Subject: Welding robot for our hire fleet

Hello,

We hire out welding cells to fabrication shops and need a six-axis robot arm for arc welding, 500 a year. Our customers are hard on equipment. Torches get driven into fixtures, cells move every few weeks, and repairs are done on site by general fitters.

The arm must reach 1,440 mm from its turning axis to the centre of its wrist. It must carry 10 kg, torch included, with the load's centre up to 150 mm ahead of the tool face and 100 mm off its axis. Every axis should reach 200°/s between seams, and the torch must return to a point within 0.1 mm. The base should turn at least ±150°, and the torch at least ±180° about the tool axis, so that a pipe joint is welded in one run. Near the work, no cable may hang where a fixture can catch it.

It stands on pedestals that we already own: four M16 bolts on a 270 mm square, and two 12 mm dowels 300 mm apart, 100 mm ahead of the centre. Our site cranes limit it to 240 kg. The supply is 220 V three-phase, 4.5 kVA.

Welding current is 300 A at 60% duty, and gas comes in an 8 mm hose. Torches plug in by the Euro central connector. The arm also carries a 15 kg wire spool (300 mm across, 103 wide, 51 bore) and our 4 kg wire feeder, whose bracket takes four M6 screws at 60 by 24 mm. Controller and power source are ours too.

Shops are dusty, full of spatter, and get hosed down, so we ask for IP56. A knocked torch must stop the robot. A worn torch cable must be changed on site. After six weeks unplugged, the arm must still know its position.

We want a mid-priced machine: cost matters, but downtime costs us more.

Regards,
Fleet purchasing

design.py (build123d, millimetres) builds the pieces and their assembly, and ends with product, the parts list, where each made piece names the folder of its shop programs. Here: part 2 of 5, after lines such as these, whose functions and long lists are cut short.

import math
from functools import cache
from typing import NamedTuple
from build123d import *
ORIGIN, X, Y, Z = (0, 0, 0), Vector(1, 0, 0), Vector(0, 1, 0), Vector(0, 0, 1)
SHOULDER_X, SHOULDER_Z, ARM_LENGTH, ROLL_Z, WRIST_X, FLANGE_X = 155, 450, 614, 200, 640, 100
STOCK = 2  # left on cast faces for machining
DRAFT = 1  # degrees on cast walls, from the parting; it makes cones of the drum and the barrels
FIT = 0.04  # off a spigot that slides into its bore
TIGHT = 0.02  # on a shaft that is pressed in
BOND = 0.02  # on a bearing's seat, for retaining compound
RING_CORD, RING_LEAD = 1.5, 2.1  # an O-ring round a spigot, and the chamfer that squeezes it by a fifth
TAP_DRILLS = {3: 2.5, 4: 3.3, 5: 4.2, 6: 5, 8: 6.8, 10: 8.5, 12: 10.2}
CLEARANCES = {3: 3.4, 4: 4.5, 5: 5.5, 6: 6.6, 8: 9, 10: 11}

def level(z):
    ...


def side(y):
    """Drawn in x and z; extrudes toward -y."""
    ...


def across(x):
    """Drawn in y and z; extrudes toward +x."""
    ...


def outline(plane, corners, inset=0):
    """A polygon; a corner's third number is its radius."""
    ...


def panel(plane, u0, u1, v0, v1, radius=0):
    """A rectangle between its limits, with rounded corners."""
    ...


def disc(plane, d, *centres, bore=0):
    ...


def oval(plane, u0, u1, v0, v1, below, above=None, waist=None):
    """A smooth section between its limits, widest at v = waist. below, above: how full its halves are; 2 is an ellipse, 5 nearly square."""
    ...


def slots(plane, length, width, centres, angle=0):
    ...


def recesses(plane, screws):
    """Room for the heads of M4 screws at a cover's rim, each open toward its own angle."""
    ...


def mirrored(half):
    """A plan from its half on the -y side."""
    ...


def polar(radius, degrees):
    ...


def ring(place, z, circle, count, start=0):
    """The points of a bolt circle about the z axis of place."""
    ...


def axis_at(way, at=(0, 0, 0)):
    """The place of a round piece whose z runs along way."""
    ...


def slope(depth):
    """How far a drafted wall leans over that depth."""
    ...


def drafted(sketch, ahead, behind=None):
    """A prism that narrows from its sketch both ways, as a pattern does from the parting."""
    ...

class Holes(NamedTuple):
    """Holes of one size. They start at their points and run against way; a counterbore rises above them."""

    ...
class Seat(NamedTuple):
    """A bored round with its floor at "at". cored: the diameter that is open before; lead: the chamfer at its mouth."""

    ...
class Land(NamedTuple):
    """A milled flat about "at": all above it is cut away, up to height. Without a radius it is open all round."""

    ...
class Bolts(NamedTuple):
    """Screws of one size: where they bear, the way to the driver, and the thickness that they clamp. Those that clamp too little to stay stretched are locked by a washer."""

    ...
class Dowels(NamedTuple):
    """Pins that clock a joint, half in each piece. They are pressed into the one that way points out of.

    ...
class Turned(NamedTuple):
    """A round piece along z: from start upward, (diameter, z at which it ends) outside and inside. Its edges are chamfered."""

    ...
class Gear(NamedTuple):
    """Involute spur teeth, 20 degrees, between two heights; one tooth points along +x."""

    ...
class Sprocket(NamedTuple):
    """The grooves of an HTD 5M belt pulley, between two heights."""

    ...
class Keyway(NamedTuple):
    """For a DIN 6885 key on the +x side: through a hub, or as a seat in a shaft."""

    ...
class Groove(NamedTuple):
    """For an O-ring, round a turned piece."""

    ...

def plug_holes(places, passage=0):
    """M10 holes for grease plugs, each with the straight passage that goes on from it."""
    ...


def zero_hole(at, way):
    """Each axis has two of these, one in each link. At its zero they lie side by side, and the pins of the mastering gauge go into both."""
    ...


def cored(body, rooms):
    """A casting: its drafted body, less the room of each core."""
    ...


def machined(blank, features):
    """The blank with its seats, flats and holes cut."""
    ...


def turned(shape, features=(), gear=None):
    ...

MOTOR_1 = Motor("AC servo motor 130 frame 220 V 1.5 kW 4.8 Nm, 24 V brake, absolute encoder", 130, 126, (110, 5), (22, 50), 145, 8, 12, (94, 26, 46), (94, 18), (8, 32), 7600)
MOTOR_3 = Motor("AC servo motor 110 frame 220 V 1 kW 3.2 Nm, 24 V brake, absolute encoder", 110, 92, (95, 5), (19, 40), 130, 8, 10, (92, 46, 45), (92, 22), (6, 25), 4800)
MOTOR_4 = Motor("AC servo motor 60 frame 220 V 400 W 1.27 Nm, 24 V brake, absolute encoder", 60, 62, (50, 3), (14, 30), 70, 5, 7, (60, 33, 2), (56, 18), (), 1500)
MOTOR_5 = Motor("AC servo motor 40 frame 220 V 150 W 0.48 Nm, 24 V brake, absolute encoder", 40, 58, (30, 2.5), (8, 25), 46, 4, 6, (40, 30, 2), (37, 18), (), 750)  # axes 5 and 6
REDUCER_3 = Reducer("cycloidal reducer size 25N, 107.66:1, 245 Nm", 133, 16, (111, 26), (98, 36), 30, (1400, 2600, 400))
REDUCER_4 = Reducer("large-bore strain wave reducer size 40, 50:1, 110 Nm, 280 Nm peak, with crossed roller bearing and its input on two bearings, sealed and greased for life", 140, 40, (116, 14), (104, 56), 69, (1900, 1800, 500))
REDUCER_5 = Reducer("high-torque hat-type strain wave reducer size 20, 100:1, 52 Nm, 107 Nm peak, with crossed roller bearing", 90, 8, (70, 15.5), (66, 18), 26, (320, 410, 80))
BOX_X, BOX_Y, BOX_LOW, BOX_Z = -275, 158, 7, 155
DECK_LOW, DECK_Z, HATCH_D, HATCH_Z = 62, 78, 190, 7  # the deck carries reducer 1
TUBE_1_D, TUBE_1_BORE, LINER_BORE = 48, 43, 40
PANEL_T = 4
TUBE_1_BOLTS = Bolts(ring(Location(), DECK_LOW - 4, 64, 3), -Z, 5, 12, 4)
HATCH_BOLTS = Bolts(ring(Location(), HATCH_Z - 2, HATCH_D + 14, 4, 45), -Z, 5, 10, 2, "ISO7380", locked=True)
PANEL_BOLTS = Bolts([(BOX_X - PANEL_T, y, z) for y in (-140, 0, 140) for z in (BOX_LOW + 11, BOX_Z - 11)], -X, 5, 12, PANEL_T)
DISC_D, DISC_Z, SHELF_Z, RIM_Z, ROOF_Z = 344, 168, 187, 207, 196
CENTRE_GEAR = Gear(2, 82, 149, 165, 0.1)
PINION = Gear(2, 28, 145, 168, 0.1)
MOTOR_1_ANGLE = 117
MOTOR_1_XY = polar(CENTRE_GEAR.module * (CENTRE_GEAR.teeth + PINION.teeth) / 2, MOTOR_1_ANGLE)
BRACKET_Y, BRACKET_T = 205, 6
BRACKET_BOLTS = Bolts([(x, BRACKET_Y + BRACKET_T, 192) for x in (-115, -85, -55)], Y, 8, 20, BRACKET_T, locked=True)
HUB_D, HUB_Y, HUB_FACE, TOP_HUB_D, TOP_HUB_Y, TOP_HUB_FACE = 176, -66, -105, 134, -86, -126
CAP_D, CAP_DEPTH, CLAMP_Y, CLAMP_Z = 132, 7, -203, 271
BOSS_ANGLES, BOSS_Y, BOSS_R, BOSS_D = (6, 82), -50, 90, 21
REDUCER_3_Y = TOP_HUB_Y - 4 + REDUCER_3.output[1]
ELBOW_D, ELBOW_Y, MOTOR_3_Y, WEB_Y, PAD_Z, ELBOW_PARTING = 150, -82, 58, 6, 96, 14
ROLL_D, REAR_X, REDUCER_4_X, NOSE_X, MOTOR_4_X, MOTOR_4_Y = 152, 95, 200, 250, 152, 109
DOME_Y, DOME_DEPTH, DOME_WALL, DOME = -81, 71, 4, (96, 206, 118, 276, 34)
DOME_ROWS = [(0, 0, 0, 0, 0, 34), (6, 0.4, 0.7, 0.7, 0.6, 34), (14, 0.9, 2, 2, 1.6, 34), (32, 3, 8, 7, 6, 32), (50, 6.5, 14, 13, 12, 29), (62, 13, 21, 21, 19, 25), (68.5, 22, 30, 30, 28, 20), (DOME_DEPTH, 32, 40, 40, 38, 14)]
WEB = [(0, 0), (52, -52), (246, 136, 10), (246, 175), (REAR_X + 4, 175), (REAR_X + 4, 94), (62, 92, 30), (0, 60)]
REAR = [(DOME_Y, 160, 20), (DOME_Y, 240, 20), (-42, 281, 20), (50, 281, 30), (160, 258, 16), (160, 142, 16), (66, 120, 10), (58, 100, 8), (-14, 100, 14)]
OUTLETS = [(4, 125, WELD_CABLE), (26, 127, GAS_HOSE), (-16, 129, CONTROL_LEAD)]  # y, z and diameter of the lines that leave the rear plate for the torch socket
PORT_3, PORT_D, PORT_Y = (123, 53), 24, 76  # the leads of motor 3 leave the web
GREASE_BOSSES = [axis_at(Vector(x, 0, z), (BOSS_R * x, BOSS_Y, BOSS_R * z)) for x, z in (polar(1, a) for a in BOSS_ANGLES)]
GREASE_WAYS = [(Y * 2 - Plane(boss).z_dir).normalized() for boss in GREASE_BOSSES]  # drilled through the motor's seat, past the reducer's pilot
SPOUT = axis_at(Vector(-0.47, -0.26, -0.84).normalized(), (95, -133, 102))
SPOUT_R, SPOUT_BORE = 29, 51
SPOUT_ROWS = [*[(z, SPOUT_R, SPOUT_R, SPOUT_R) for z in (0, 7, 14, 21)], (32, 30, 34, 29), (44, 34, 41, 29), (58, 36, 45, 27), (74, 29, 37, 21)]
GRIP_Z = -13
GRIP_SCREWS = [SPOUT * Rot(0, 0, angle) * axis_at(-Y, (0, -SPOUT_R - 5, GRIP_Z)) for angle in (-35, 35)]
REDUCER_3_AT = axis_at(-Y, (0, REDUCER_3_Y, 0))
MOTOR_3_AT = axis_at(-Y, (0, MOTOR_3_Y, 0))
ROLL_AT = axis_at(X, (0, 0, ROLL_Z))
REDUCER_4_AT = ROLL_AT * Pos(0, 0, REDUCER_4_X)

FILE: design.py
PLATE_4_AT = axis_at(X, (MOTOR_4_X, MOTOR_4_Y, ROLL_Z))
MOTOR_4_AT = PLATE_4_AT * Rot(0, 0, -90)
CASE_3_BOLTS = Bolts(ring(REDUCER_3_AT, REDUCER_3.flange, 123, 12, 15), -Y, 5, 25, REDUCER_3.flange)
CASE_3_DOWEL = Dowels(ring(REDUCER_3_AT, 0, 123, 1, 180), -Y, 5, 12, ORIGIN)
MOTOR_3_BOLTS = MOTOR_3.bolts(MOTOR_3_AT, 25)
CASE_4_BOLTS = Bolts(ring(REDUCER_4_AT, -REDUCER_4.pilot[1], 127, 8, 22.5), -X, 5, 25, REDUCER_4.pilot[1])
CASE_4_DOWEL = Dowels(ring(REDUCER_4_AT, 0, 127, 1, 90), X, 5, 12, (0, 0, ROLL_Z))
PLATE_4_T, REAR_T = 5, 6
PLATE_4_BOLTS = Bolts([(MOTOR_4_X, MOTOR_4_Y + y, ROLL_Z + z) for y in (-20, 20) for z in (-43, 43)], -X, 5, 14, PLATE_4_T)
REAR_BOLTS = Bolts([(REAR_X - REAR_T, y, z) for y, z in ((-72, 172), (-54, 253), (25, 275), (94, 264), (154, 235), (154, 165), (100, 139), (48, 107), (-17, 110))], -X, 4, 12, REAR_T)
REAR_DOWEL = Dowels([(REAR_X, -73, 236)], -X, 4, 10)
REAR_DIAMOND = REAR_DOWEL._replace(points=[(REAR_X, 64, 138)], pivot=REAR_DOWEL.points[0])
REAR_DOWELS = REAR_DOWEL._replace(points=REAR_DOWEL.points + REAR_DIAMOND.points)
DOME_SCREWS = {(200, 221): 0, (200, 181): 0, (170, 124): 270, (126, 269): 95, (166, 270): 90, (102, 225): 180}  # and the way in which each recess opens
DOME_BOLTS = Bolts([(x, DOME_Y - 13, z) for x, z in DOME_SCREWS], -Y, 4, 20, 13)
ELBOW_CUTS = [
    Seat("recess for the flange of reducer 3", REDUCER_3_AT.position, -Y, REDUCER_3.d + 1, REDUCER_3_Y - ELBOW_Y, REDUCER_3.pilot[0] - 6, 0.5),
    Seat("seat of reducer 3", (0, REDUCER_3_Y + 28, 0), -Y, REDUCER_3.pilot[0], 28, REDUCER_3.pilot[0] - 6, 1),
    CASE_3_BOLTS.tapped(),
    CASE_3_DOWEL.pressed(),
    Land("face for the dome", (150, DOME_Y, 197), -Y, 120, 164),
    DOME_BOLTS.tapped(),
    Land("face for motor 3", MOTOR_3_AT.position, Y, 156, 156, radius=10),
    Seat("seat of motor 3", (0, MOTOR_3_Y - 12, 0), Y, MOTOR_3.spigot[0], 12, MOTOR_3.spigot[0] - 6, RING_LEAD),
    MOTOR_3_BOLTS.tapped(),
    Land("nose", (NOSE_X, 0, ROLL_Z), X, ROLL_D + 14, ROLL_D + 14),
    Seat("recess for the flange of reducer 4", REDUCER_4_AT.position, X, REDUCER_4.d + 1, NOSE_X - REDUCER_4_X, REDUCER_4.pilot[0] - 6, 0.5),
    Seat("seat of reducer 4", (REDUCER_4_X - 15, 0, ROLL_Z), X, REDUCER_4.pilot[0], 15, REDUCER_4.pilot[0] - 6, 1),
    CASE_4_BOLTS.clear()._replace(points=ring(REDUCER_4_AT, 0, 127, 8, 22.5), way=X),
    CASE_4_DOWEL.pressed(),
    Land("rear face", (REAR_X, 40, 191), -X, 250, 186),
    Land("ledge for the plate of motor 4", (MOTOR_4_X + PLATE_4_T, MOTOR_4_Y, ROLL_Z), -X, 76, 100, radius=8),
    PLATE_4_BOLTS.tapped(),
    REAR_BOLTS.tapped(),
    REAR_DOWELS.pressed(),
]
ELBOW_SLANTS = [
    Holes([(x, y, PAD_Z) for x in (-22, 38) for y in (22, 46)], Z, 6, 10, "tap", False),  # for a wire feeder's bracket
    *[Holes([(boss * Pos(0, 0, -13)).position + way * 39], way, 5, 39) for boss, way in zip(GREASE_BOSSES, GREASE_WAYS)],
    *plug_holes(GREASE_BOSSES),
    zero_hole((-ELBOW_D / 2, -44, 0), -X),
    zero_hole((224, 0, ROLL_Z + 80.3), Z),
]


def elbow_body():
    """Parted along the web, across axis 3."""
    parting, r = side(ELBOW_PARTING), ELBOW_D / 2
    with BuildPart() as part:
        revolve(outline(Plane.XY, [(0, ELBOW_Y), (71, ELBOW_Y), (71.5, -66), (r - 0.5, -63), (r + 0.8, ELBOW_PARTING), (r, MOTOR_3_Y + STOCK), (0, MOTOR_3_Y + STOCK)]), Axis.Y)
        with BuildPart(mode=Mode.PRIVATE) as web:
            add(drafted(outline(parting, WEB), ELBOW_PARTING - WEB_Y, MOTOR_3_Y - ELBOW_PARTING))
            fillet(web.edges().filter_by(lambda e: e.length > 200 and abs(e.center().Y - ELBOW_PARTING) > 1), 7.5)
        add(web.part)
        loft([oval(side(y).rotated((0, -30, 0)), -72, reach, -half, half, 2) for y, reach, half in ((-56, 72, 70), (-30, 78, 70.5), (-10, 92, 71), (2, 110, 71.5), (ELBOW_PARTING, 134, 72))])  # flare into the web
        extrude(disc(side(MOTOR_3_Y - 8), 46, PORT_3), MOTOR_3_Y - 8 - PORT_Y, taper=6)
        add(drafted(panel(parting, -34, 66, 55, PAD_Z, 5), 2, MOTOR_3_Y - 2 - ELBOW_PARTING))  # pad for the wire feeder; it and the gusset are plain blocks
        for boss in GREASE_BOSSES:
            revolve(outline(Plane(boss.position, Y, Y.cross(Plane(boss).z_dir)), [(0, 0), (BOSS_D / 2, 0, 2), (BOSS_D / 2, -13, 3), (17, -18), (17, -24), (0, -24)]), Axis(boss.position, Plane(boss).z_dir))
        extrude(disc(across(REAR_X + 2), ROLL_D, (0, ROLL_Z)), NOSE_X + STOCK - REAR_X - 2)
        fillet(part.edges(Select.NEW).filter_by(lambda e: e.center().Y < WEB_Y + 1), 8)
        extrude(panel(parting, REAR_X + 2, NOSE_X + STOCK, ROLL_Z - ROLL_D / 2 - 0.3, ROLL_Z + ROLL_D / 2 + 0.3), ELBOW_PARTING + 1, taper=DRAFT)  # a spine leads the roll housing to the parting
        extrude(outline(across(REAR_X - STOCK), REAR), 15)
        loft([panel(parting, REAR_X + 3, 178, 76, 165), panel(side(-60), REAR_X + 5, 174, 128, 164)])  # gusset
        x0, x1, z0, z1, corner = DOME
        grown = slope(ELBOW_PARTING - DOME_Y)
        extrude(panel(parting, x0 - grown, x1 + grown, z0 - grown, z1 + grown, corner + grown), ELBOW_PARTING - DOME_Y + STOCK, taper=DRAFT)
        for front, half, outer in ((176, 60, 157), (194, 43, 151)):  # lobe of motor 4
            with BuildPart(mode=Mode.PRIVATE) as lobe:
                extrude(panel(parting, REAR_X, front, ROLL_Z - half, ROLL_Z + half, 10), ELBOW_PARTING - outer, taper=DRAFT)
                fillet(lobe.edges().group_by(Axis.Y)[-1], 6)
            add(lobe.part)
        add(drafted(panel(parting, 178, 232, 262, ROLL_Z + 80.5, 3), 36, 8))  # pad for the zero of axis 4
    return part.part


def elbow_rooms():
    roll, wall = (0, ROLL_Z), REDUCER_4_X - REDUCER_4.pilot[1]
    with BuildPart() as chamber:
        extrude(disc(across(REAR_X - 5), 140, roll), wall - REAR_X + 5)
        extrude(disc(across(wall), REDUCER_4.pilot[0] - 6, roll), 20)
        extrude(disc(across(REDUCER_4_X + STOCK), REDUCER_4.d - 4, roll), NOSE_X - REDUCER_4_X + 5)
        extrude(panel(across(REAR_X - 5), 40, 148, ROLL_Z - 51, ROLL_Z + 51, 9), MOTOR_4_X + PLATE_4_T - STOCK - REAR_X + 5)
        extrude(outline(across(REAR_X), [(y, ROLL_Z + z, *r) for y, z, *r in mirrored([(40, -44), (75, -36), (143, -34, 10)])]), wall - REAR_X)  # belt and pulley
        extrude(outline(across(REAR_X - 5), [(40, 114, 12), (-10, 114, 12), (-56, 148), (-56, 160), (40, 160)]), 78)  # the torch's lines
        extrude(panel(side(-30), DOME[0] + 14, wall - 2, DOME[2] + 14, DOME[3] - 14, 16), 60)
        extrude(panel(side(-30), DOME[0] + 5, 120, ROLL_Z - 20, ROLL_Z + 12, 5), 60)  # the flat cables' way in
    with BuildPart() as web:
        extrude(outline(side(MOTOR_3_Y - 8), [(30, 0), (58, -34), (215, 118, 8), (215, 170), (110, 170), (110, 86), (68, 82, 10), (30, 56)]), MOTOR_3_Y - WEB_Y - 16)
        extrude(disc(side(70), ELBOW_D - 6), 80, mode=Mode.SUBTRACT)
        extrude(disc(across(wall - 4), ROLL_D + 4, roll), 70, mode=Mode.SUBTRACT)
        extrude(disc(side(PORT_Y + 4), PORT_D, PORT_3), 50)
    with BuildPart() as barrel:
        revolve(outline(Plane.XY, [(0, -90), (64, -90), (64, REDUCER_3_Y - STOCK), (52.5, REDUCER_3_Y - STOCK), (52.5, REDUCER_3_Y + 26), (64, -18, 6), (64, 22, 6), (55, 36), (44.5, MOTOR_3_Y - 11), (44.5, 70), (0, 70)]), Axis.Y)
    return [chamber.part, web.part, barrel.part]


def make_elbow_housing():
    return machined(cored(elbow_body(), elbow_rooms()), ELBOW_CUTS + ELBOW_SLANTS)


DOME_CUTS = [Land("rim", (150, DOME_Y, 197), Y, 120, 164), DOME_BOLTS.clear(), *[Holes([place.position], Plane(place).z_dir, 6, DOME_WALL + 5.3, "tap") for place in GRIP_SCREWS]]


def dome_shell(wall):
    x0, x1, z0, z1, _ = DOME
    sections = []
    for depth, back, front, low, high, r in DOME_ROWS:
        inward, down = polar(wall, 90 * (depth / DOME_DEPTH) ** 4)  # square to the skin
        sections.append(panel(side(DOME_Y - depth + down if depth else DOME_Y + STOCK), x0 + back + inward, x1 - front - inward, z0 + low + inward, z1 - high - inward, r - inward))
    with BuildPart() as part:
        loft(sections)
        loft([oval(Plane(SPOUT * Pos(0, 0, -z)), wall - back, ahead - wall, wall - half, half - wall, 2) for z, back, ahead, half in SPOUT_ROWS])
        fillet(part.edges(Select.NEW), 8 + wall)
    return part.part


def dome_body():
    """Parted at its rim."""
    with BuildPart() as part:
        add(dome_shell(0))
        extrude(recesses(side(DOME_Y - DOME_BOLTS.grip), DOME_SCREWS), DOME_DEPTH, taper=-DRAFT, mode=Mode.SUBTRACT)
        for place in GRIP_SCREWS:
            extrude(disc(Plane(place), 13), -8, taper=-10)
    return part.part


def dome_rooms():
    with BuildPart() as room:
        add(dome_shell(DOME_WALL))
        extrude(disc(Plane(SPOUT), SPOUT_BORE), GRIP_Z - 7)
        extrude(disc(side(DOME_Y + STOCK), 17, *DOME_SCREWS), DOME_DEPTH, mode=Mode.SUBTRACT)
    return [room.part]


def make_dome():
    return machined(cored(dome_body(), dome_rooms()), DOME_CUTS)


# ================================================================ forearm (its own frame: axis 4 is x)
ROOT_X, ROOT_D, OUTPUT_4_X, TUBE_4_D, TUBE_4_BORE = 252, 148, REDUCER_4_X + REDUCER_4.output[1], 55, 50
SIDE_Y, COVER_T, FORK_Y, BEAM_Y, FLOOR_Y, WEB_5_Y = 82, 11, 63, 51, 57, 67
GASKET_T, GASKET_GAP = 1, 0.8  # free, and squeezed
SIDE = [(281, 77, 14), (281, -31, 30), (535, -31, 160), (696, -72, 55), (696, 50, 55), (460, 77, 600)]
# x and z of each screw, and the way in which its recess opens
COVER_SCREWS = {(289, 69): 135, (371, 71): 90, (446, 71): 90, (531, 62): 83, (612, 53): 83, (689, -1): 0, (603, -42): 256, (532, -26): 265, (449, -25): 270, (364, -25): 270, (294, -18): 225}
# x, half width, lowest and highest z, fullness below and above
ROOT_ROWS = [(256, 72, -72, 72, 2, 2), (274, 76, -75, 74, 2, 2.5), (292, 80, -76, 75, 2.1, 4.5), (312, 80, -68, 75, 2.2, 5), (334, 80, -49, 74, 2.6, 5), (358, 80, -36, 73, 3.4, 5), (385, 79, -28, 72, 4.5, 5), (415, 78, -24, 71, 5, 5)]
MOTOR_5_X, MOTOR_6_X, WRIST_MOTOR_Z = 410, 334, 46
LEADS_X, LEAD_PORT, WAY_X, WAY_Z = (MOTOR_5_X + MOTOR_6_X) / 2, (56, 18), 298, 17

BEND_AT = {sign: axis_at(sign * Y, (WRIST_X, 0, 0)) for sign in (-1, 1)}
MOTOR_5_AT = axis_at(-Y, (MOTOR_5_X, -FLOOR_Y, WRIST_MOTOR_Z))
MOTOR_6_AT = axis_at(Y, (MOTOR_6_X, FLOOR_Y, WRIST_MOTOR_Z)) * Rot(0, 0, 180)
PLATE_SLOTS = [(-19, -32), (0, -42), (19, -32)]
OUTPUT_4_BOLTS = Bolts(ring(axis_at(X), OUTPUT_4_X - 34, 90, 12, 15), -X, 5, 45, 34)
OUTPUT_4_DOWEL = Dowels(ring(axis_at(X), OUTPUT_4_X, 90, 1, 90), -X, 5, 12, ORIGIN)
TUBE_4_BOLTS = Bolts(ring(axis_at(X), OUTPUT_4_X - 4, 64, 4, 45), -X, 3, 10, 4)
COVER_BOLTS = {sign: Bolts([(x, sign * (SIDE_Y + 6), z) for x, z in COVER_SCREWS], sign * Y, 4, 14, 6) for sign in (-1, 1)}
PLATE_BOLTS = {sign: Bolts([(at + x, sign * (FLOOR_Y + 4), WRIST_MOTOR_Z + z) for x, z in PLATE_SLOTS], sign * Y, 4, 10, 4) for sign, at in ((-1, MOTOR_5_X), (1, MOTOR_6_X))}
OUTPUT_5_BOLTS = Bolts(ring(BEND_AT[-1], WEB_5_Y + 4, 56, 6, 30), -Y, 4, 16, WEB_5_Y + 5 - FORK_Y)
OUTPUT_5_DOWEL = Dowels(ring(BEND_AT[-1], FORK_Y - 1, 56, 1), Y, 4, 10, (WRIST_X, 0, 0))
FOREARM_CUTS = [
    *[cut for sign, x in ((-1, MOTOR_5_X), (1, MOTOR_6_X)) for cut in (
        Land("rim for the cover", (488, sign * SIDE_Y, 10), sign * Y, 424, 142),
        Land("face for the motor plate", (x, sign * FLOOR_Y, WRIST_MOTOR_Z - 14), sign * Y, 58, 72, radius=6),
        PLATE_BOLTS[sign].tapped(),
        COVER_BOLTS[sign].tapped())],
    Seat("face for the bearing housing", (WRIST_X, -WEB_5_Y, 0), -Y, 68, STOCK + 1, 26),
    Seat("bore for the bearing housing", (WRIST_X, -FORK_Y + 4, 0), -Y, 30, WEB_5_Y - FORK_Y + 4, 26, 0.5),
    OUTPUT_5_BOLTS.clear()._replace(points=ring(BEND_AT[-1], WEB_5_Y, 56, 6, 30), depth=8),
    OUTPUT_5_DOWEL.slid()._replace(points=ring(BEND_AT[-1], WEB_5_Y, 56, 1), depth=8, through=True),
    Seat("seat of the support bearing", (WRIST_X, 64.6, 0), Y, 52 - TIGHT, 8.4, 42, 0.5),  # reducer 5 alone sets the wrist sideways
    Seat("way for the trunnion", (WRIST_X, FORK_Y - 1, 0), Y, 48, 3, 42),
    Land("face for reducer 5", (WRIST_X, 12 - FORK_Y, -37), Z, 100, 22, 95, 10.5),
    Land("root face", (ROOT_X, 0, 0), -X, ROOT_D + 6, ROOT_D + 6),
    Seat("seat of reducer 4", (OUTPUT_4_X, 0, 0), -X, REDUCER_4.output[0], OUTPUT_4_X - ROOT_X, 48, 1),
    Seat("seat of the cable tube", (OUTPUT_4_X + 19, 0, 0), -X, TUBE_4_D - 1, 19, 48, 0.5),
    OUTPUT_4_BOLTS.tapped(),
    OUTPUT_4_DOWEL.pressed(),
    TUBE_4_BOLTS.tapped(),
]
FOREARM_SLANTS = [
    Holes([(OUTPUT_4_X, p.Y, p.Z) for p in OUTPUT_4_BOLTS.heads if p.Z < -30], -X, TAP_DRILLS[5], WAY_X - OUTPUT_4_X),  # the lowest four are drilled through
    zero_hole((ROOT_X + 7, 0, ROOT_D / 2 + 1), Z),
    zero_hole((700.5, -70, 0), X),
    zero_hole((WRIST_X, -76, 60), -Y),
    *[Holes([(695.5, 70, z)], X, 3, 4, through=False) for z in (-13, 13)],
]


def rim_sketch(plane, wall):
    """The room inside the rim of the forearm's side, with a boss at each screw."""
    with BuildSketch(plane) as sketch:
        add(outline(Plane.XY, SIDE, wall))
        with Locations(*COVER_SCREWS):
            Circle(6.5, mode=Mode.SUBTRACT)
    return sketch.sketch


def forearm_body():
    """Parted upright, along axis 4."""
    wide = SIDE_Y + STOCK
    with BuildPart() as part:
        loft([outline(side(y), SIDE, -slope(wide - abs(y))) for y in (wide, 0, -wide)], ruled=True)
        loft([oval(across(x), -half, half, *rest) for x, half, *rest in ROOT_ROWS])
        fillet(part.edges(Select.NEW), 3)
        extrude(disc(across(ROOT_X - STOCK), ROOT_D + 2), 12)
        for sign in (-1, 1):  # lugs; that at the near tip takes the zero of axis 5
            extrude(panel(side(sign * 64), 688, 700.2, -8, 8, 2), -sign * 12, taper=DRAFT)
            extrude(panel(side(sign * 64), 472, 490, 68, 81, 3), -sign * 13, taper=DRAFT)
        extrude(panel(side(-64), WRIST_X - 7, WRIST_X + 7, 48, 65, 2), 12, taper=DRAFT)
    return part.part


def forearm_rooms():
    with BuildPart() as fork:
        extrude(outline(level(-100), mirrored([(452, -BEAM_Y, 40), (524, -BEAM_Y, 8), (532, -FORK_Y, 8), (710, -FORK_Y)])), 190)
        extrude(disc(side(1 + STOCK - FORK_Y), 72, (WRIST_X, 0)), 5, mode=Mode.SUBTRACT)  # boss for reducer 5
        extrude(panel(across(WAY_X), -44, 44, -100, WAY_Z, 22), 200)  # way for the torch cable
        extrude(disc(across(274), 70), WAY_X - 272)
        extrude(disc(across(ROOT_X - 5), 48), 30)
    with BuildPart() as motors:
        extrude(panel(side(BEAM_Y), 306, 445, WAY_Z + 6, 70, 6), 2 * BEAM_Y)
        extrude(slots(level(WAY_Z - 2), *LEAD_PORT, [(LEADS_X, 0)], 90), 10)  # port for their leads
        for x in (MOTOR_5_X, MOTOR_6_X):
            extrude(panel(side(66), x - 23, x + 23, WRIST_MOTOR_Z - 22, WRIST_MOTOR_Z + 22, 4), 132)
    pockets = []
    for sign, bore in ((-1, 26), (1, 42)):  # for the belts
        with BuildPart() as pocket:
            extrude(rim_sketch(side(sign * (FLOOR_Y + STOCK)), 5), -sign * 32)
            extrude(panel(side(0), 524, 720, -80, 80), WEB_5_Y + STOCK, both=True, mode=Mode.SUBTRACT)
            if sign > 0:
                extrude(disc(side(73), 63, (WRIST_X, 0)), 8, mode=Mode.SUBTRACT)  # boss for the support bearing
            extrude(disc(side(sign * 80), bore, (WRIST_X, 0)), sign * 24)
        pockets.append(pocket.part)
    return [*pockets, motors.part, fork.part]


def make_forearm():
    return machined(cored(forearm_body(), forearm_rooms()), FOREARM_CUTS + FOREARM_SLANTS)


COVER_CUTS = {sign: [Land("sealing face", (488, sign * (SIDE_Y + GASKET_GAP), 10), -sign * Y, 424, 142), COVER_BOLTS[sign].clear()] for sign in (-1, 1)}
COVER_RIM = SIDE_Y + GASKET_GAP - STOCK  # as cast


def cover_body(sign):
    with BuildPart() as part:
        extrude(outline(side(-COVER_RIM), SIDE), COVER_T + STOCK, taper=3)
        fillet(part.edges().group_by(Axis.Y)[0], 2.5)
        extrude(recesses(side(-SIDE_Y - 6), COVER_SCREWS), COVER_T, taper=-4, mode=Mode.SUBTRACT)
        if sign > 0:
            mirror(about=Plane.XZ, mode=Mode.REPLACE)
    return part.part


def cover_casting(sign):
    with BuildPart() as room:
        extrude(outline(side(1 - COVER_RIM), SIDE, 4.5), COVER_T + STOCK - 3, taper=4)
        extrude(disc(side(-COVER_RIM - COVER_T), 17, *COVER_SCREWS), -COVER_T - 2, taper=4, mode=Mode.SUBTRACT)
        if sign > 0:
            mirror(about=Plane.XZ, mode=Mode.REPLACE)
    with BuildPart() as part:
        add(cover_body(sign))
        add(room.part, mode=Mode.SUBTRACT)
    return part.part


def make_right_cover():
    return machined(cover_casting(-1), COVER_CUTS[-1])


def make_left_cover():
    return machined(cover_casting(1), COVER_CUTS[1])


# ================================================================ wrist (its own frame: axis 6 is x)
EAR_Y, EAR_D, EAR_INNER, BLOCK, BLOCK_TOP, BLOCK_END, EAR_TOP, SEAM_X = 61, 104, 27, 60, 45, 87, -41, 78
BEARING_6_X, RETAINER_X, NIP = 73, 81, 0.1  # the bearing stands proud of its seat, so that the retainer clamps it
# Axis 6 ends in a hypoid set, shimmed to its marked distances. Three spur gears in a case on the far ear lead the drive from axis 5 to its pinion;
# their play counts a thirtieth at the flange
CASE_Y, TRAIN_ANGLE, HYPOID_TEETH, WHEEL_D, WHEEL_X, SHIM = 50, 24, (2, 60), 80, 63.5, 0.5
SPUR, IDLER = Gear(1, 18, CASE_Y + 1, CASE_Y + 6, 0.03), Gear(1, 45, CASE_Y + 1, CASE_Y + 6, 0.03)
TRAIN_STEP = SPUR.module * (SPUR.teeth + IDLER.teeth) / 2
TRAIN_AT = [axis_at(Y) * Rot(0, 0, TRAIN_ANGLE) * Pos(k * TRAIN_STEP, 0, 0) for k in range(3)]  # shaft 6, the idler, the hypoid pinion
SMALL_BEARING, IDLER_BEARING, PINION_BEARING = (10, 19, 5), (10, 22, 6), (12, 24, 6)  # 6800, 6900, 7901
NOSE_Y, PINION_Y = CASE_Y - 0.3 - SMALL_BEARING[2], CASE_Y - 2 * PINION_BEARING[2]
NOSE_5_Y = 21.5  # shaft 5 runs on through the wave generator into a bearing behind it
GEAR_CASE = [(EAR_TOP, 23, 8), (EAR_TOP, -23, 8), (-10, -23, 12), (12, -44, 12), (71, -44, 6), (71, 23, 6)]


def train(k, y):
    return (TRAIN_AT[k] * Pos(0, 0, y)).position


TWIST_AT = axis_at(X)
REDUCER_5_AT = axis_at(-Y, (0, REDUCER_5.output[1] + 1 - FORK_Y, 0))
REDUCER_5_Y, REDUCER_5_DEPTH = -REDUCER_5_AT.position.Y, 18
CASE_5_BOLTS = Bolts(ring(REDUCER_5_AT, REDUCER_5.flange, 82, 8, 22.5), -Y, 3, 14, REDUCER_5.flange)
CASE_5_DOWEL = Dowels(ring(REDUCER_5_AT, 0, 82, 1), -Y, 3, 8, ORIGIN)
GEAR_CASE_BOLTS = Bolts([(x, EAR_Y - 3, z) for x, z in ((-33, -14), (-33, 14), (6, -31), (43, -39), (66, -39.5), (66, -9), (56, 17), (24, 17))], Y, 3, 14, EAR_Y - 3 - CASE_Y)
IDLER_PIN = Dowels([train(1, CASE_Y)], Y, IDLER_BEARING[0], 20)  # it is the case's round dowel too
GEAR_CASE_DOWEL = Dowels([(-30, CASE_Y, 0)], Y, 4, 10, IDLER_PIN.points[0])
TRUNNION_BOLTS = Bolts([(x, EAR_Y + 10, z) for x, z in (polar(16, a) for a in (45, 120, 195, 270))], Y, 3, 16, 10)
RETAINER_BOLTS = Bolts(ring(TWIST_AT, RETAINER_X + 3, 99, 8, 22.5), X, 3, 8, 3)
# Grease plugs of reducer 5, the hypoid set and the spur gears
WRIST_PLUGS = [axis_at(Y, (0, -19, 30)), axis_at(-Z, (66, 13, -BLOCK)), axis_at(Z, (40, (CASE_Y + EAR_Y) / 2, 23))]
WRIST_CUTS = [
    Land("end face", (BLOCK_END, 0, 0), X, 2 * BLOCK + 8, 2 * BLOCK + 20),
    Seat("recess for the retainer", (RETAINER_X - NIP, 0, 0), X, 109.4, BLOCK_END - RETAINER_X + NIP, 76, 0.5),
    Seat("seat of the flange bearing", (BEARING_6_X, 0, 0), X, 86, RETAINER_X - NIP - BEARING_6_X, 76, 0.5),
    Seat("room of the hypoid wheel", (51, 0, 0), X, WHEEL_D + 2, BEARING_6_X - 51, 46),
    Seat("seat of the inner seal", (47, 0, 0), X, 58, 4, 46, 0.5),
    Seat("way for the flange", (BLOCK_TOP - 2, 0, 0), X, 52, 4, 46),
    RETAINER_BOLTS.tapped(),
    Seat("recess for the flange of reducer 5", REDUCER_5_AT.position, -Y, REDUCER_5.d + 1, EAR_Y + REDUCER_5_AT.position.Y, 0, 0.5),
    Seat("seat of reducer 5", REDUCER_5_AT.position + Y * REDUCER_5_DEPTH, -Y, REDUCER_5.pilot[0], REDUCER_5_DEPTH, 0, 0.5),
    Seat("seat of the inner bearing of shaft 5", (0, -NOSE_5_Y, 0), -Y, SMALL_BEARING[1] + BOND, REDUCER_5_Y - REDUCER_5_DEPTH - NOSE_5_Y, 0, 0.3),
    Seat("relief for its inner ring", (0, 0.5 - NOSE_5_Y, 0), -Y, 15, 0.5),
    CASE_5_BOLTS.tapped(),
    CASE_5_DOWEL.pressed(),
    Holes([WRIST_PLUGS[0].position - Y * 7], -Y, 6, 7, "tap"),
    Land("face for the gear case", (11, CASE_Y, -10.5), Y, 120.6, 67.6, BLOCK + 1 - CASE_Y, 5),
    Seat("seat of the nose bearing", train(0, NOSE_Y), Y, SMALL_BEARING[1] + BOND, CASE_Y - NOSE_Y, 0, 0.3),
    Seat("relief for its inner ring", train(0, NOSE_Y - 1), Y, 15, 1),
    Seat("seat of the pinion's bearings", train(2, PINION_Y), Y, PINION_BEARING[1] + BOND, CASE_Y - PINION_Y, 0, 0.3),
    Seat("way for the pinion", train(2, 16), Y, 18, PINION_Y - 16),
    GEAR_CASE_BOLTS.tapped(),
    GEAR_CASE_DOWEL.pressed(),
    IDLER_PIN.pressed(),
]
WRIST_SLANTS = [
    Holes([WRIST_PLUGS[1].position], -Z, 6, 8, "tap", False),
    Holes([WRIST_PLUGS[1].position + Z * 8], -Z, TAP_DRILLS[6], 15),
    zero_hole((0, -52, 58), Z),
    zero_hole((BLOCK_END - 4.5, 0, -BLOCK), -Z),
]

def wrist_body():
    """Parted through axes 5 and 6."""
    end, inner = BLOCK_END + STOCK, EAR_INNER - 0.3
    with BuildPart() as part:
        extrude(panel(across(66), -BLOCK - 1, BLOCK + 1, -BLOCK, BLOCK, 21), end - 66)
        loft([panel(across(x), -y, y, -z, z, r) for x, y, z, r in ((66, BLOCK + 1, BLOCK, 21), (58, 60.7, 58, 24), (50, 59.5, 53, 28), (BLOCK_TOP - 1, 58, 45, 31))])
        extrude(panel(Plane.XY.offset(40), 50, 82, -26, 26, 5), 24, taper=5)  # pad at the front
        with BuildSketch(side(-EAR_INNER + 1)):  # near ear
            Circle(EAR_D / 2)
            add(outline(Plane.XY, [(14, -49), (70, -36), (70, 46), (5, 51.5)]))
        extrude(amount=EAR_Y - EAR_INNER + 2)
        revolve(outline(Plane.XZ.offset(43), [(34, 46), (34, 52, 4), (48, 60, 10), (SEAM_X - 2, 60, 3), (SEAM_X - 2, 46)]), Axis((0, -43, 46), X))  # bulge at its foot
        extrude(panel(level(46), -7, 7, -58, -46, 3), 12, taper=3)  # lug for the zero of axis 5
        extrude(panel(across(EAR_TOP - 1), EAR_INNER - 1, CASE_Y + 4, -23, 23, 6), 50 - EAR_TOP)  # far ear
        extrude(outline(side(CASE_Y + 4), [*GEAR_CASE[2:4], (60, -44), (60, 42), (50, 42), (-14, 20)]), CASE_Y + 4 - inner + 1)  # its ribs
        plan = [(-EAR_D / 2 - 2, -EAR_Y), (BLOCK_TOP, -EAR_Y), (66, -BLOCK - 0.5), (end + 2, -BLOCK - 0.5), (end + 2, BLOCK + 0.5), (66, BLOCK + 0.5), (52, 57.5), (52, CASE_Y + STOCK), (EAR_TOP, CASE_Y + STOCK),
                (EAR_TOP, inner), (BLOCK_TOP - 0.5, inner, 3), (BLOCK_TOP - 0.5, -inner, 3), (-EAR_D / 2 - 2, -inner)]
        add(drafted(outline(Plane.XY, plan), 70), mode=Mode.INTERSECT)
        with BuildPart():  # boss behind reducer 5
            extrude(disc(side(-EAR_INNER - 2), 80), -12, taper=10)
            add(drafted(panel(Plane.XY, -50, 50, -EAR_Y, -18.5), 50), mode=Mode.INTERSECT)
        with BuildPart(mode=Mode.SUBTRACT):  # the seam round the block
            extrude(panel(across(SEAM_X), -BLOCK - 3, BLOCK + 3, -BLOCK - 1, BLOCK), 1)
            extrude(panel(across(SEAM_X), 1 - BLOCK, BLOCK - 1, 0.6 - BLOCK, BLOCK - 0.6, 20), 1, mode=Mode.SUBTRACT)
            extrude(panel(across(SEAM_X), -27, 27, 0, BLOCK), 1, mode=Mode.SUBTRACT)
    return part.part


def wrist_rooms():
    with BuildPart() as bore:
        extrude(disc(across(BLOCK_TOP - 5), 46), 20)
        extrude(disc(across(53), 76), BLOCK_END - 48)
    with BuildPart() as recess:
        extrude(disc(side(REDUCER_5_AT.position.Y - STOCK), REDUCER_5.d - 4), 20)
        extrude(disc(side(REDUCER_5_AT.position.Y + 16), REDUCER_5.pilot[0] - 4), 20)
    return [bore.part, recess.part]


def make_wrist_body():
    return machined(cored(wrist_body(), wrist_rooms()), WRIST_CUTS + WRIST_SLANTS)


GEAR_CASE_CUTS = [
    Seat("room of the idler", train(1, IDLER.high + 1.1), -Y, IDLER.tip + 2, IDLER.high + 1.1 - CASE_Y),
    Seat("room of the pinion's gear", train(2, EAR_Y - 1.3), -Y, SPUR.tip + 1, EAR_Y - 1.3 - CASE_Y),
    Seat("seat of the trunnion", train(0, CASE_Y), Y, 24, EAR_Y - CASE_Y, 0, 0.5),
    GEAR_CASE_BOLTS.clear(sunk=3, wide=6),
    GEAR_CASE_DOWEL.slid(),
    IDLER_PIN.through(EAR_Y - CASE_Y),
    TRUNNION_BOLTS.tapped()._replace(depth=8),
]
GEAR_CASE_SLANTS = [Holes([WRIST_PLUGS[2].position], Z, 6, 8, "tap", False), Holes([WRIST_PLUGS[2].position - Z * 8], Z, TAP_DRILLS[6], 9, through=False, point=118)]


def make_gear_case():
    with BuildPart() as part:
        extrude(outline(side(EAR_Y), GEAR_CASE), EAR_Y - CASE_Y)
    return machined(part.part, GEAR_CASE_CUTS + GEAR_CASE_SLANTS)


# ================================================================ axis 1: tube, gears, covers
TUBE_1 = Turned(DECK_LOW - 4, [(78, DECK_LOW), (TUBE_1_D - FIT, ROOF_Z - 1)], [(TUBE_1_BORE, ROOF_Z - 1)], 1)
TUBE_1_CUTS = [TUBE_1_BOLTS.clear()]
LINER = Turned(TUBE_1.start - 2, [(TUBE_1_D + 2, TUBE_1.start), (TUBE_1_BORE + 4 * TIGHT, ROOF_Z + 3)], [(LINER_BORE, ROOF_Z + 3)])  # the cables rub on plastic only
CENTRE_AT = Rot(0, 0, MOTOR_1_ANGLE)
CENTRE_SUNK = 5.5
CENTRE_BOLTS = Bolts(ring(Location(), CENTRE_GEAR.high - CENTRE_SUNK, 76, 6), Z, 5, 16, CENTRE_GEAR.high - CENTRE_SUNK - CENTRE_GEAR.low)
CENTRE_WHEEL = Turned(CENTRE_GEAR.low, [(CENTRE_GEAR.tip, CENTRE_GEAR.high), (65, 170), (60 + TIGHT / 2, 180)], [(60, CENTRE_GEAR.low + 3), (52, 180)])
CENTRE_CUTS = [CENTRE_BOLTS.clear(sunk=CENTRE_SUNK)]
PINION_AT = Pos(*MOTOR_1_XY) * Rot(0, 0, MOTOR_1_ANGLE + 180 + 180 / PINION.teeth)
PINION_WHEEL = Turned(PINION.low, [(PINION.tip, PINION.high), (38, ROOF_Z - MOTOR_1.shoulder)], [(MOTOR_1.shaft[0], ROOF_Z - MOTOR_1.shoulder)])
PINION_CUTS = [Keyway(MOTOR_1.key[0], 14.3, PINION_WHEEL.start, PINION_WHEEL.end)]
PINION_BOLTS = Bolts([(*MOTOR_1_XY, PINION.low - 2.5)], -Z, 8, 16, 3.5, "ISO7380", locked=True)


def make_cable_tube_1():
    return turned(TUBE_1, TUBE_1_CUTS)


def make_tube_liner():
    return turned(LINER)


def make_centre_gear():
    return turned(CENTRE_WHEEL, CENTRE_CUTS, CENTRE_GEAR)


def make_pinion():
    return turned(PINION_WHEEL, PINION_CUTS, PINION)


def make_bottom_cover():
    with BuildPart() as part:
        extrude(disc(level(HATCH_Z - 2), HATCH_D + 26), 2)
    return machined(part.part, [HATCH_BOLTS.clear()])


# The connector plate's own frame: x across the base, y up, z out of the box.
PANEL_AT = Location(Plane((BOX_X, 0, 0), x_dir=-Y, z_dir=-X))
# Rectangular connectors of sizes 16 B and 10 B, so that neither takes the other's plug: their places and the distance of their screws
POWER_SOCKET, SIGNAL_SOCKET = SOCKETS = ((-72, 53), 103), ((-72, 109), 83)
WELD_SOCKET, GAS_INLET, EARTH = (22, 53), (22, 109), (52, 31)
BOARD, BOARD_CENTRE, BOARD_HOLES, BOARD_GAP = (64, 40), (98, 106), [(x, y) for x in (-27, 27) for y in (-15, 15)], 10
PACK, PACK_BODY = (102, 60), (56, 34)  # the encoders' battery, changed from outside
SOCKET_Z, SOCKET_GASKET_Z = PANEL_T + GASKET_GAP, PANEL_T - (GASKET_T - GASKET_GAP) / 2  # each socket stands on a flat gasket
SOCKET_BOLTS = Bolts([(x + i * span / 2, y + j, SOCKET_Z + 4) for (x, y), span in SOCKETS for i in (-1, 1) for j in (-16, 16)], Z, 4, 10, 4 + GASKET_GAP)
EARTH_BOLTS = Bolts([(*EARTH, PANEL_T + 1.6)], Z, 6, 12, 1.6)
PACK_BOLTS = Bolts([(PACK[0] + x, PACK[1], PANEL_T + 2) for x in (-33, 33)], Z, 3, 6, 2)
STANDOFFS = [(BOARD_CENTRE[0] + x, BOARD_CENTRE[1] + y) for x, y in BOARD_HOLES]
BOARD_AT = Pos(*BOARD_CENTRE, PANEL_T - BOARD_GAP) * Rot(0, 180, 0)
BOARD_BOLTS = Bolts([(*p, PANEL_T - BOARD_GAP - 1.6) for p in STANDOFFS], -Z, 3, 6, 1.6)
PANEL_CUTS = [*[bolts.tapped(through=PANEL_T) for bolts in (SOCKET_BOLTS, EARTH_BOLTS, PACK_BOLTS)], Holes([(*p, PANEL_T) for p in STANDOFFS], Z, 4.2, PANEL_T, "ream")]


def connector_plate_blank():
    with BuildPart() as part:
        extrude(panel(Plane.XY, 2 - BOX_Y, BOX_Y - 2, BOX_LOW + 1, BOX_Z - 2, 5), PANEL_T)
        for (x, y), (wide, high) in [*((at, (span - 17.5, 35)) for at, span in SOCKETS), (PACK, (PACK_BODY[0] + 1, PACK_BODY[1] + 1))]:
            extrude(panel(Plane.XY, x - wide / 2, x + wide / 2, y - high / 2, y + high / 2, 2), PANEL_T, mode=Mode.SUBTRACT)
        extrude(disc(Plane.XY, 26.5, WELD_SOCKET), PANEL_T, mode=Mode.SUBTRACT)
        extrude(disc(Plane.XY, 20.5, GAS_INLET), PANEL_T, mode=Mode.SUBTRACT)
    return machined(part.part, [PANEL_BOLTS.seen(PANEL_AT).clear()])


def make_connector_plate():
    return machined(connector_plate_blank(), PANEL_CUTS)


def make_battery_board():
    with BuildPart() as part:
        extrude(panel(Plane.XY, -BOARD[0] / 2, BOARD[0] / 2, -BOARD[1] / 2, BOARD[1] / 2), 1.6)
        extrude(disc(Plane.XY, 3.2, *BOARD_HOLES), 1.6, mode=Mode.SUBTRACT)
    return part.part


def socket_flange(span):
    half = span / 2
    with BuildSketch() as sketch:
        add(panel(Plane.XY, -half - 5.5, half + 5.5, -22, 22, 4))
        with GridLocations(span, 32, 2, 2):
            Circle(CLEARANCES[SOCKET_BOLTS.size] / 2, mode=Mode.SUBTRACT)
    return sketch.sketch


def make_socket_gasket(span):
    with BuildPart() as part:
        extrude(socket_flange(span), GASKET_T)
        extrude(panel(Plane.XY, 8.5 - span / 2, span / 2 - 8.5, -17.5, 17.5, 2), GASKET_T, mode=Mode.SUBTRACT)
    return part.part


def make_harness_socket(span, pins):
    half = span / 2
    with BuildPart() as part:
        extrude(socket_flange(span), 4)
        extrude(panel(level(4), 4.5 - half, half - 4.5, -21, 21, 4), 24)
        extrude(panel(level(12), 8.5 - half, half - 8.5, -17, 17, 2), 16, mode=Mode.SUBTRACT)
        extrude(panel(level(12), half - 15, half - 7, -2, 2), 14)  # its key
        extrude(panel(level(-14), 11 - half, half - 11, -16, 16, 2), 14)
        contacts = [(k * (span - 42) / 5 - half + 21, y) for k in range(6) for y in (-8, 8)]
        if pins:
            extrude(disc(level(12), 3, *contacts), 10)
        else:
            extrude(disc(level(12), 2, *contacts), -8, mode=Mode.SUBTRACT)
    return part.part


def make_socket_cap(span):
    """It is pushed over a harness socket while the plug is off, and ends above the heads of the socket's screws. Its cord isn't drawn."""
    half = span / 2
    with BuildPart() as part:
        extrude(panel(level(10), 2.5 - half, half - 2.5, -23, 23, 6), 20)
        extrude(panel(level(10), 4.6 - half, half - 4.6, -20.9, 20.9, 4), 18, mode=Mode.SUBTRACT)
    return part.part


def make_bulkhead(d, head, bore, height, blind=False):
    """A threaded socket that goes through a panel: its head stands on z = 0. A blind one takes its cable in a solid back."""
    return turned(Turned(-20, [(d, 0), (head, height)], [*[(0, -10)] * blind, (bore, height)]))


def make_lock_nut(d, flats, height=6):
    with BuildPart() as part:
        with BuildSketch():
            RegularPolygon(flats / 2, 6, major_radius=False)
            Circle(d / 2, mode=Mode.SUBTRACT)
        extrude(amount=height)
    return part.part


def make_battery_pack():
    with BuildPart() as part:
        extrude(panel(Plane.XY, -38, 38, -20, 20, 3), 2)
        extrude(panel(Plane.XY, -PACK_BODY[0] / 2, PACK_BODY[0] / 2, -PACK_BODY[1] / 2, PACK_BODY[1] / 2, 3), -20)
        extrude(disc(Plane.XY, 3.4, (-33, 0), (33, 0)), 2, mode=Mode.SUBTRACT)
    return part.part


# ================================================================ spool holder
SPOOL, SPOOL_D, PAN_DEPTH, LID_DEPTH, PAN_WALL, LID_WALL = (-228, 362), 324, 40, 82, 2.7, 2.6
BRACKET_TOP, BRACKET_LIP, BRACKET_RADIUS = 538, 80, 9
BRACKET = [(-386, 438, 10), (-128, 174, 10), (-38, 174, 10), (-38, 240, 10), (-284, 482, 10)]
# The spindle stands on three steel sleeves. A sponge washer round each presses the pan against the spindle's flange, however thick its floor comes out
PAN_GAP, SPONGE = 2, (10, 20, 3)
LIMITER = (6.4, SPONGE[0], PAN_GAP + PAN_WALL)
SPOOL_AT = axis_at(Y, (SPOOL[0], BRACKET_Y + BRACKET_T + PAN_GAP, SPOOL[1]))
SPINDLE = Turned(PAN_WALL, [(102, 12), (50, PAN_DEPTH + LID_DEPTH - LID_WALL)], edge=1)  # for a D300 spool
KNOB_BOLTS = Bolts([(0, 0, PAN_DEPTH + LID_DEPTH)], Z, 10, 20, LID_WALL)
SPINDLE_CIRCLE = 86
SPINDLE_BOLTS = Bolts(ring(Location(), 6, SPINDLE_CIRCLE, 3), Z, 6, 14, 6 + PAN_GAP)
LIMITERS = ring(Location(), -PAN_GAP, SPINDLE_CIRCLE, 3)
SPINDLE_CUTS = [SPINDLE_BOLTS.clear(sunk=6, depth=6 - PAN_WALL), KNOB_BOLTS.tapped()]
BRACKET_CUTS = [Holes(ring(SPOOL_AT, -PAN_GAP, SPINDLE_CIRCLE, 3), Y, 6, BRACKET_T, "tap")]  # the screws' ends show behind the bracket
WIRE_X, WIRE_Y, WIRE_D, WIRE_ANGLE = -360, 268, 12, 148  # the wire leaves the lid and goes up through the lip, which takes its liner


def spool_bracket_blank():
    x0, x1, r, t = BRACKET[0][0], BRACKET[-1][0], BRACKET_RADIUS, BRACKET_T
    knee = BRACKET_TOP - r - t
    with BuildPart() as part:
        extrude(outline(side(BRACKET_Y + t), [(x0, knee), *BRACKET, (x1, knee)]), t)
        with BuildSketch(across(x0)):
            add(panel(Plane.XY, BRACKET_Y, BRACKET_Y + 200, knee - 100, BRACKET_TOP, r + t))
            add(panel(Plane.XY, BRACKET_Y + t, BRACKET_Y + 200, knee - 100, BRACKET_TOP - t, r), mode=Mode.SUBTRACT)
            add(panel(Plane.XY, BRACKET_Y, BRACKET_Y + BRACKET_LIP, knee, BRACKET_TOP), mode=Mode.INTERSECT)
        extrude(amount=x1 - x0)
        extrude(disc(level(BRACKET_TOP), WIRE_D, (WIRE_X, WIRE_Y)), -t, mode=Mode.SUBTRACT)
    return machined(part.part, [BRACKET_BOLTS.clear()])


def make_spool_bracket():
    return machined(spool_bracket_blank(), BRACKET_CUTS)


def dish(depth, wall=0, past=0):
    """The outside of a formed dish that opens toward +z, or what lies a wall inside it; it runs on past its rim."""
    r, draft = SPOOL_D / 2 - wall, 0.06
    with BuildPart() as part:
        revolve(outline(Plane.XZ, [(0, wall), (r - draft * (depth - wall), wall, 14 - wall), (r + draft * past, depth + past), (0, depth + past)]), Axis.Z)
    return part.part


PAN_CUTS = [Holes(ring(Location(), PAN_WALL, SPINDLE_CIRCLE, 3), Z, 10.5, PAN_WALL)]
LID_CUTS = [Holes([(0, 0, LID_WALL)], Z, 11, LID_WALL),
            Holes([(*polar(SPOOL_D / 2, WIRE_ANGLE), SPOOL_AT.position.Y + PAN_DEPTH + LID_DEPTH - WIRE_Y)], Vector(*polar(1, WIRE_ANGLE), 0), 18, 6)]


def make_dish(depth, wall, cuts):
    with BuildPart() as part:
        add(dish(depth))
        add(dish(depth, wall), mode=Mode.SUBTRACT)
    return machined(part.part, cuts)


def make_spool_pan():
    return make_dish(PAN_DEPTH - 0.5, PAN_WALL, PAN_CUTS)


def make_spool_lid():
    return make_dish(LID_DEPTH, LID_WALL, LID_CUTS)


def make_spindle():
    return turned(SPINDLE, SPINDLE_CUTS)


def make_wire_spool():
    with BuildPart() as part:
        revolve(outline(Plane.XZ, [(25.5, 0), (150, 0), (150, 4), (95, 4), (95, 99), (150, 99), (150, 103), (25.5, 103)]), Axis.Z)
    return part.part


def make_knob():
    with BuildPart() as part:
        revolve(outline(Plane.XZ, [(0, -20), (5, -20), (5, 0), (14, 0), (14, 8), (25, 12), (25, 22, 4), (0, 22)]), Axis.Z)
        extrude(disc(level(8), 16, *[polar(28, a) for a in range(0, 360, 60)]), 16, mode=Mode.SUBTRACT)
    return part.part


# ================================================================ shoulder cap
CAP_RELIEF = 0.5  # its spigot stops short of the floor, so that it seats on its rim alone
CAP = Turned(CAP_RELIEF - HUB_FACE - CAP_DEPTH, [(CAP_D - 6.1, -HUB_FACE), (CAP_D, 2.5 - HUB_FACE)], [(CAP_D - 14, -HUB_FACE - 1), (0, 2.5 - HUB_FACE)], 0.7)
CAP_GROOVE = Groove(CAP_D - 9.2, CAP.start + 1.8, CAP.start + 4.5)  # its O-ring holds the cap, which is prised off


def make_shoulder_cap():
    return turned(CAP, [CAP_GROOVE])


# ================================================================ axis 4: tube, belt drive, rear plate
BELT_4_X, GUIDE_END, GROMMET_WALL = 174, 143, 2  # the belt runs close behind the bearings of the reducer's input
SLEEVE_X = BELT_4_X + 7.5
TUBE_4 = Turned(REAR_X - 8, [(TUBE_4_D - FIT, OUTPUT_4_X - 4), (72, OUTPUT_4_X), (TUBE_4_D - 1 - FIT, OUTPUT_4_X + 4)], [(TUBE_4_BORE, OUTPUT_4_X + 4)])
# Two flat cables, power and signal, coil side by side round the tube like clock springs, shut in by a drum that stands on the rear plate.
FLAT_X, FLAT_SLANT = (110, 130), 35
TUBE_4_WINDOW = Land("window for the flat cables", (5 - TUBE_4_BORE / 2, 0, sum(FLAT_X) / 2), -X, 16, 42, 9, 4)
TUBE_4_CUTS = [TUBE_4_BOLTS.seen(axis_at(X)).clear(), TUBE_4_WINDOW]
GUIDE = Turned(REAR_X, [(130, GUIDE_END)], [(118, GUIDE_END - 3), (TUBE_4_D + 3, GUIDE_END)])
GUIDE_BOLTS = Bolts(ring(Location(), REAR_X - REAR_T, 124, 3, 90), -Z, 3, 12, REAR_T)
GUIDE_WINDOW = Land("window for the flat cables", (-54, 0, GUIDE_END - 27.5), -X, 26, 49, 12, 3)
GUIDE_CUTS = [GUIDE_BOLTS.tapped(), GUIDE_WINDOW]
PULLEY_4_TEETH = Sprocket(52, BELT_4_X - 5.5, BELT_4_X + 5.5)
PULLEY_4_BOLTS = Bolts(ring(Location(), BELT_4_X - 2, 63, 6), -Z, 3, 16, SLEEVE_X - BELT_4_X + 2)
PULLEY_4 = Turned(PULLEY_4_TEETH.low, [(PULLEY_4_TEETH.d, PULLEY_4_TEETH.high), (87, SLEEVE_X + 3)], [(71, BELT_4_X - 2), (57, SLEEVE_X), (REDUCER_4.bore, SLEEVE_X + 3)], 0.3)
PULLEY_4_CUTS = [PULLEY_4_TEETH, PULLEY_4_BOLTS.clear()]


def motor_pulley(teeth, low, motor):
    """A pulley on a motor's shaft, z from the motor's flange: its turned shape, and its grooves and set screw."""
    grooves, hub, shaft = Sprocket(teeth, low, low + 10), 26, motor.shaft[0]
    shape = Turned(low - 10, [(hub, low - 1.5), (grooves.d + 5, low), (grooves.d, low + 10)], [(shaft, low + 10)], 0.3)
    return shape, [grooves, Holes([(hub / 2, 0, low - 5.5)], X, 4, (hub - shaft) / 2 + 1, "tap")]


MOTOR_PULLEY_4 = motor_pulley(32, BELT_4_X - 5 - MOTOR_4_X, MOTOR_4)
PLATE_4_SCREWS = MOTOR_4.bolts(Location(), 12)
PLATE_4_CUTS = [PLATE_4_SCREWS.tapped(through=PLATE_4_T)]
# The welding cable, the gas hose and the control lead end in a torch socket behind the tube, where a wire feeder's outlet stands when one is fitted.
SOCKET_X, POST_Y, SOCKET_PLATE_T, TORCH_THREAD = 50, 42, 4, 33
POST_BOLTS = Bolts([(SOCKET_X - SOCKET_PLATE_T, POST_Y, ROLL_Z + z) for z in (-12, 12)], -X, 5, 14, SOCKET_PLATE_T, locked=True)
REAR_PLATE_CUTS = [
    Land("joint face", (REAR_X, 40, 191), X, 250, 186),
    Land("top of the post", (SOCKET_X, POST_Y, ROLL_Z), -X, 24, 54, radius=5),
    Seat("seat of the tube seal", (REAR_X - 1, 0, ROLL_Z), -X, 63, 5, 57, 0.5),
    REAR_BOLTS.clear(),
    REAR_DOWELS.through(REAR_T),
    GUIDE_BOLTS.seen(ROLL_AT.inverse()).clear(),
    POST_BOLTS.tapped(),
    *[Holes([(REAR_X - REAR_T, y, z)], -X, d + 2 * GROMMET_WALL, REAR_T) for y, z, d in OUTLETS],
]


def make_cable_tube_4():
    return turned(TUBE_4, TUBE_4_CUTS)


def make_cable_guide():
    return turned(GUIDE, GUIDE_CUTS)


def make_pulley_4():
    return turned(PULLEY_4, PULLEY_4_CUTS)


def make_motor_pulley_4():
    return turned(*MOTOR_PULLEY_4)


def motor_plate_4_blank():
    with BuildPart() as part:
        extrude(panel(Plane.XY, -35, 35, -49, 49, 8), PLATE_4_T)
        extrude(disc(Plane.XY, MOTOR_4.spigot[0] + 0.4), PLATE_4_T, mode=Mode.SUBTRACT)
        extrude(slots(Plane.XY, 9.5, 5.5, [(p.X, p.Y) for p in PLATE_4_BOLTS.seen(PLATE_4_AT).heads]), PLATE_4_T, mode=Mode.SUBTRACT)
    return part.part


def make_motor_plate_4():
    return machined(motor_plate_4_blank(), PLATE_4_CUTS)


def motor_hood(wall):
    """The bulge over the back of motor 4, or the room a wall inside it."""
    with BuildPart() as part:
        extrude(panel(across(REAR_X + STOCK), MOTOR_4_Y - 39 + wall, MOTOR_4_Y + 39 - wall, ROLL_Z - 41 + wall, ROLL_Z + 56 - wall, 10 - wall), wall - 65, taper=DRAFT)
        fillet(part.edges().group_by(Axis.X)[0], 6 - wall)
    return part.part


def rear_plate_body():
    with BuildPart() as part:
        extrude(outline(across(REAR_X + STOCK), REAR), -REAR_T - STOCK, taper=3)
        add(motor_hood(0))
        extrude(panel(across(REAR_X), POST_Y - 7, POST_Y + 7, ROLL_Z - 22, ROLL_Z + 22, 5), SOCKET_X - STOCK - REAR_X, taper=DRAFT)
    return part.part


def rear_plate_casting():
    with BuildPart() as part:
        add(rear_plate_body())
        add(motor_hood(4), mode=Mode.SUBTRACT)
        extrude(disc(across(REAR_X - REAR_T), 57, (0, ROLL_Z)), REAR_T + STOCK, mode=Mode.SUBTRACT)
    return part.part


def make_rear_plate():
    return machined(rear_plate_casting(), REAR_PLATE_CUTS)


def make_socket_plate():
    plane = across(SOCKET_X - SOCKET_PLATE_T)
    with BuildPart() as part:
        extrude(panel(plane, -26, POST_Y + 8, ROLL_Z - 24, ROLL_Z + 24, 5), SOCKET_PLATE_T)
        extrude(disc(plane, TORCH_THREAD + 0.5, (0, ROLL_Z)), SOCKET_PLATE_T, mode=Mode.SUBTRACT)
    return machined(part.part, [POST_BOLTS.clear()])


# ================================================================ axes 5 and 6: belts and shafts; z is the distance from the forearm's middle
BELT_Y, SHAFT_BEARING_Y, SHAFT_END, SEAL_D = 81, 68, 84.5, 12
BEARINGS_END = SHAFT_BEARING_Y + SMALL_BEARING[2]
MOTOR_PULLEY_5, MOTOR_PULLEY_6 = (motor_pulley(teeth, BELT_Y - 5 - FLOOR_Y, MOTOR_5) for teeth in (24, 18))
WRIST_PLATE_SCREWS = MOTOR_5.bolts(Location(), 10)
WRIST_PLATE_CUTS = [WRIST_PLATE_SCREWS.tapped(through=4)]
END_BOLTS = Bolts([(0, 0, SHAFT_END + 1.5)], Z, 4, 8, 1.5, "ISO7380", locked=True)
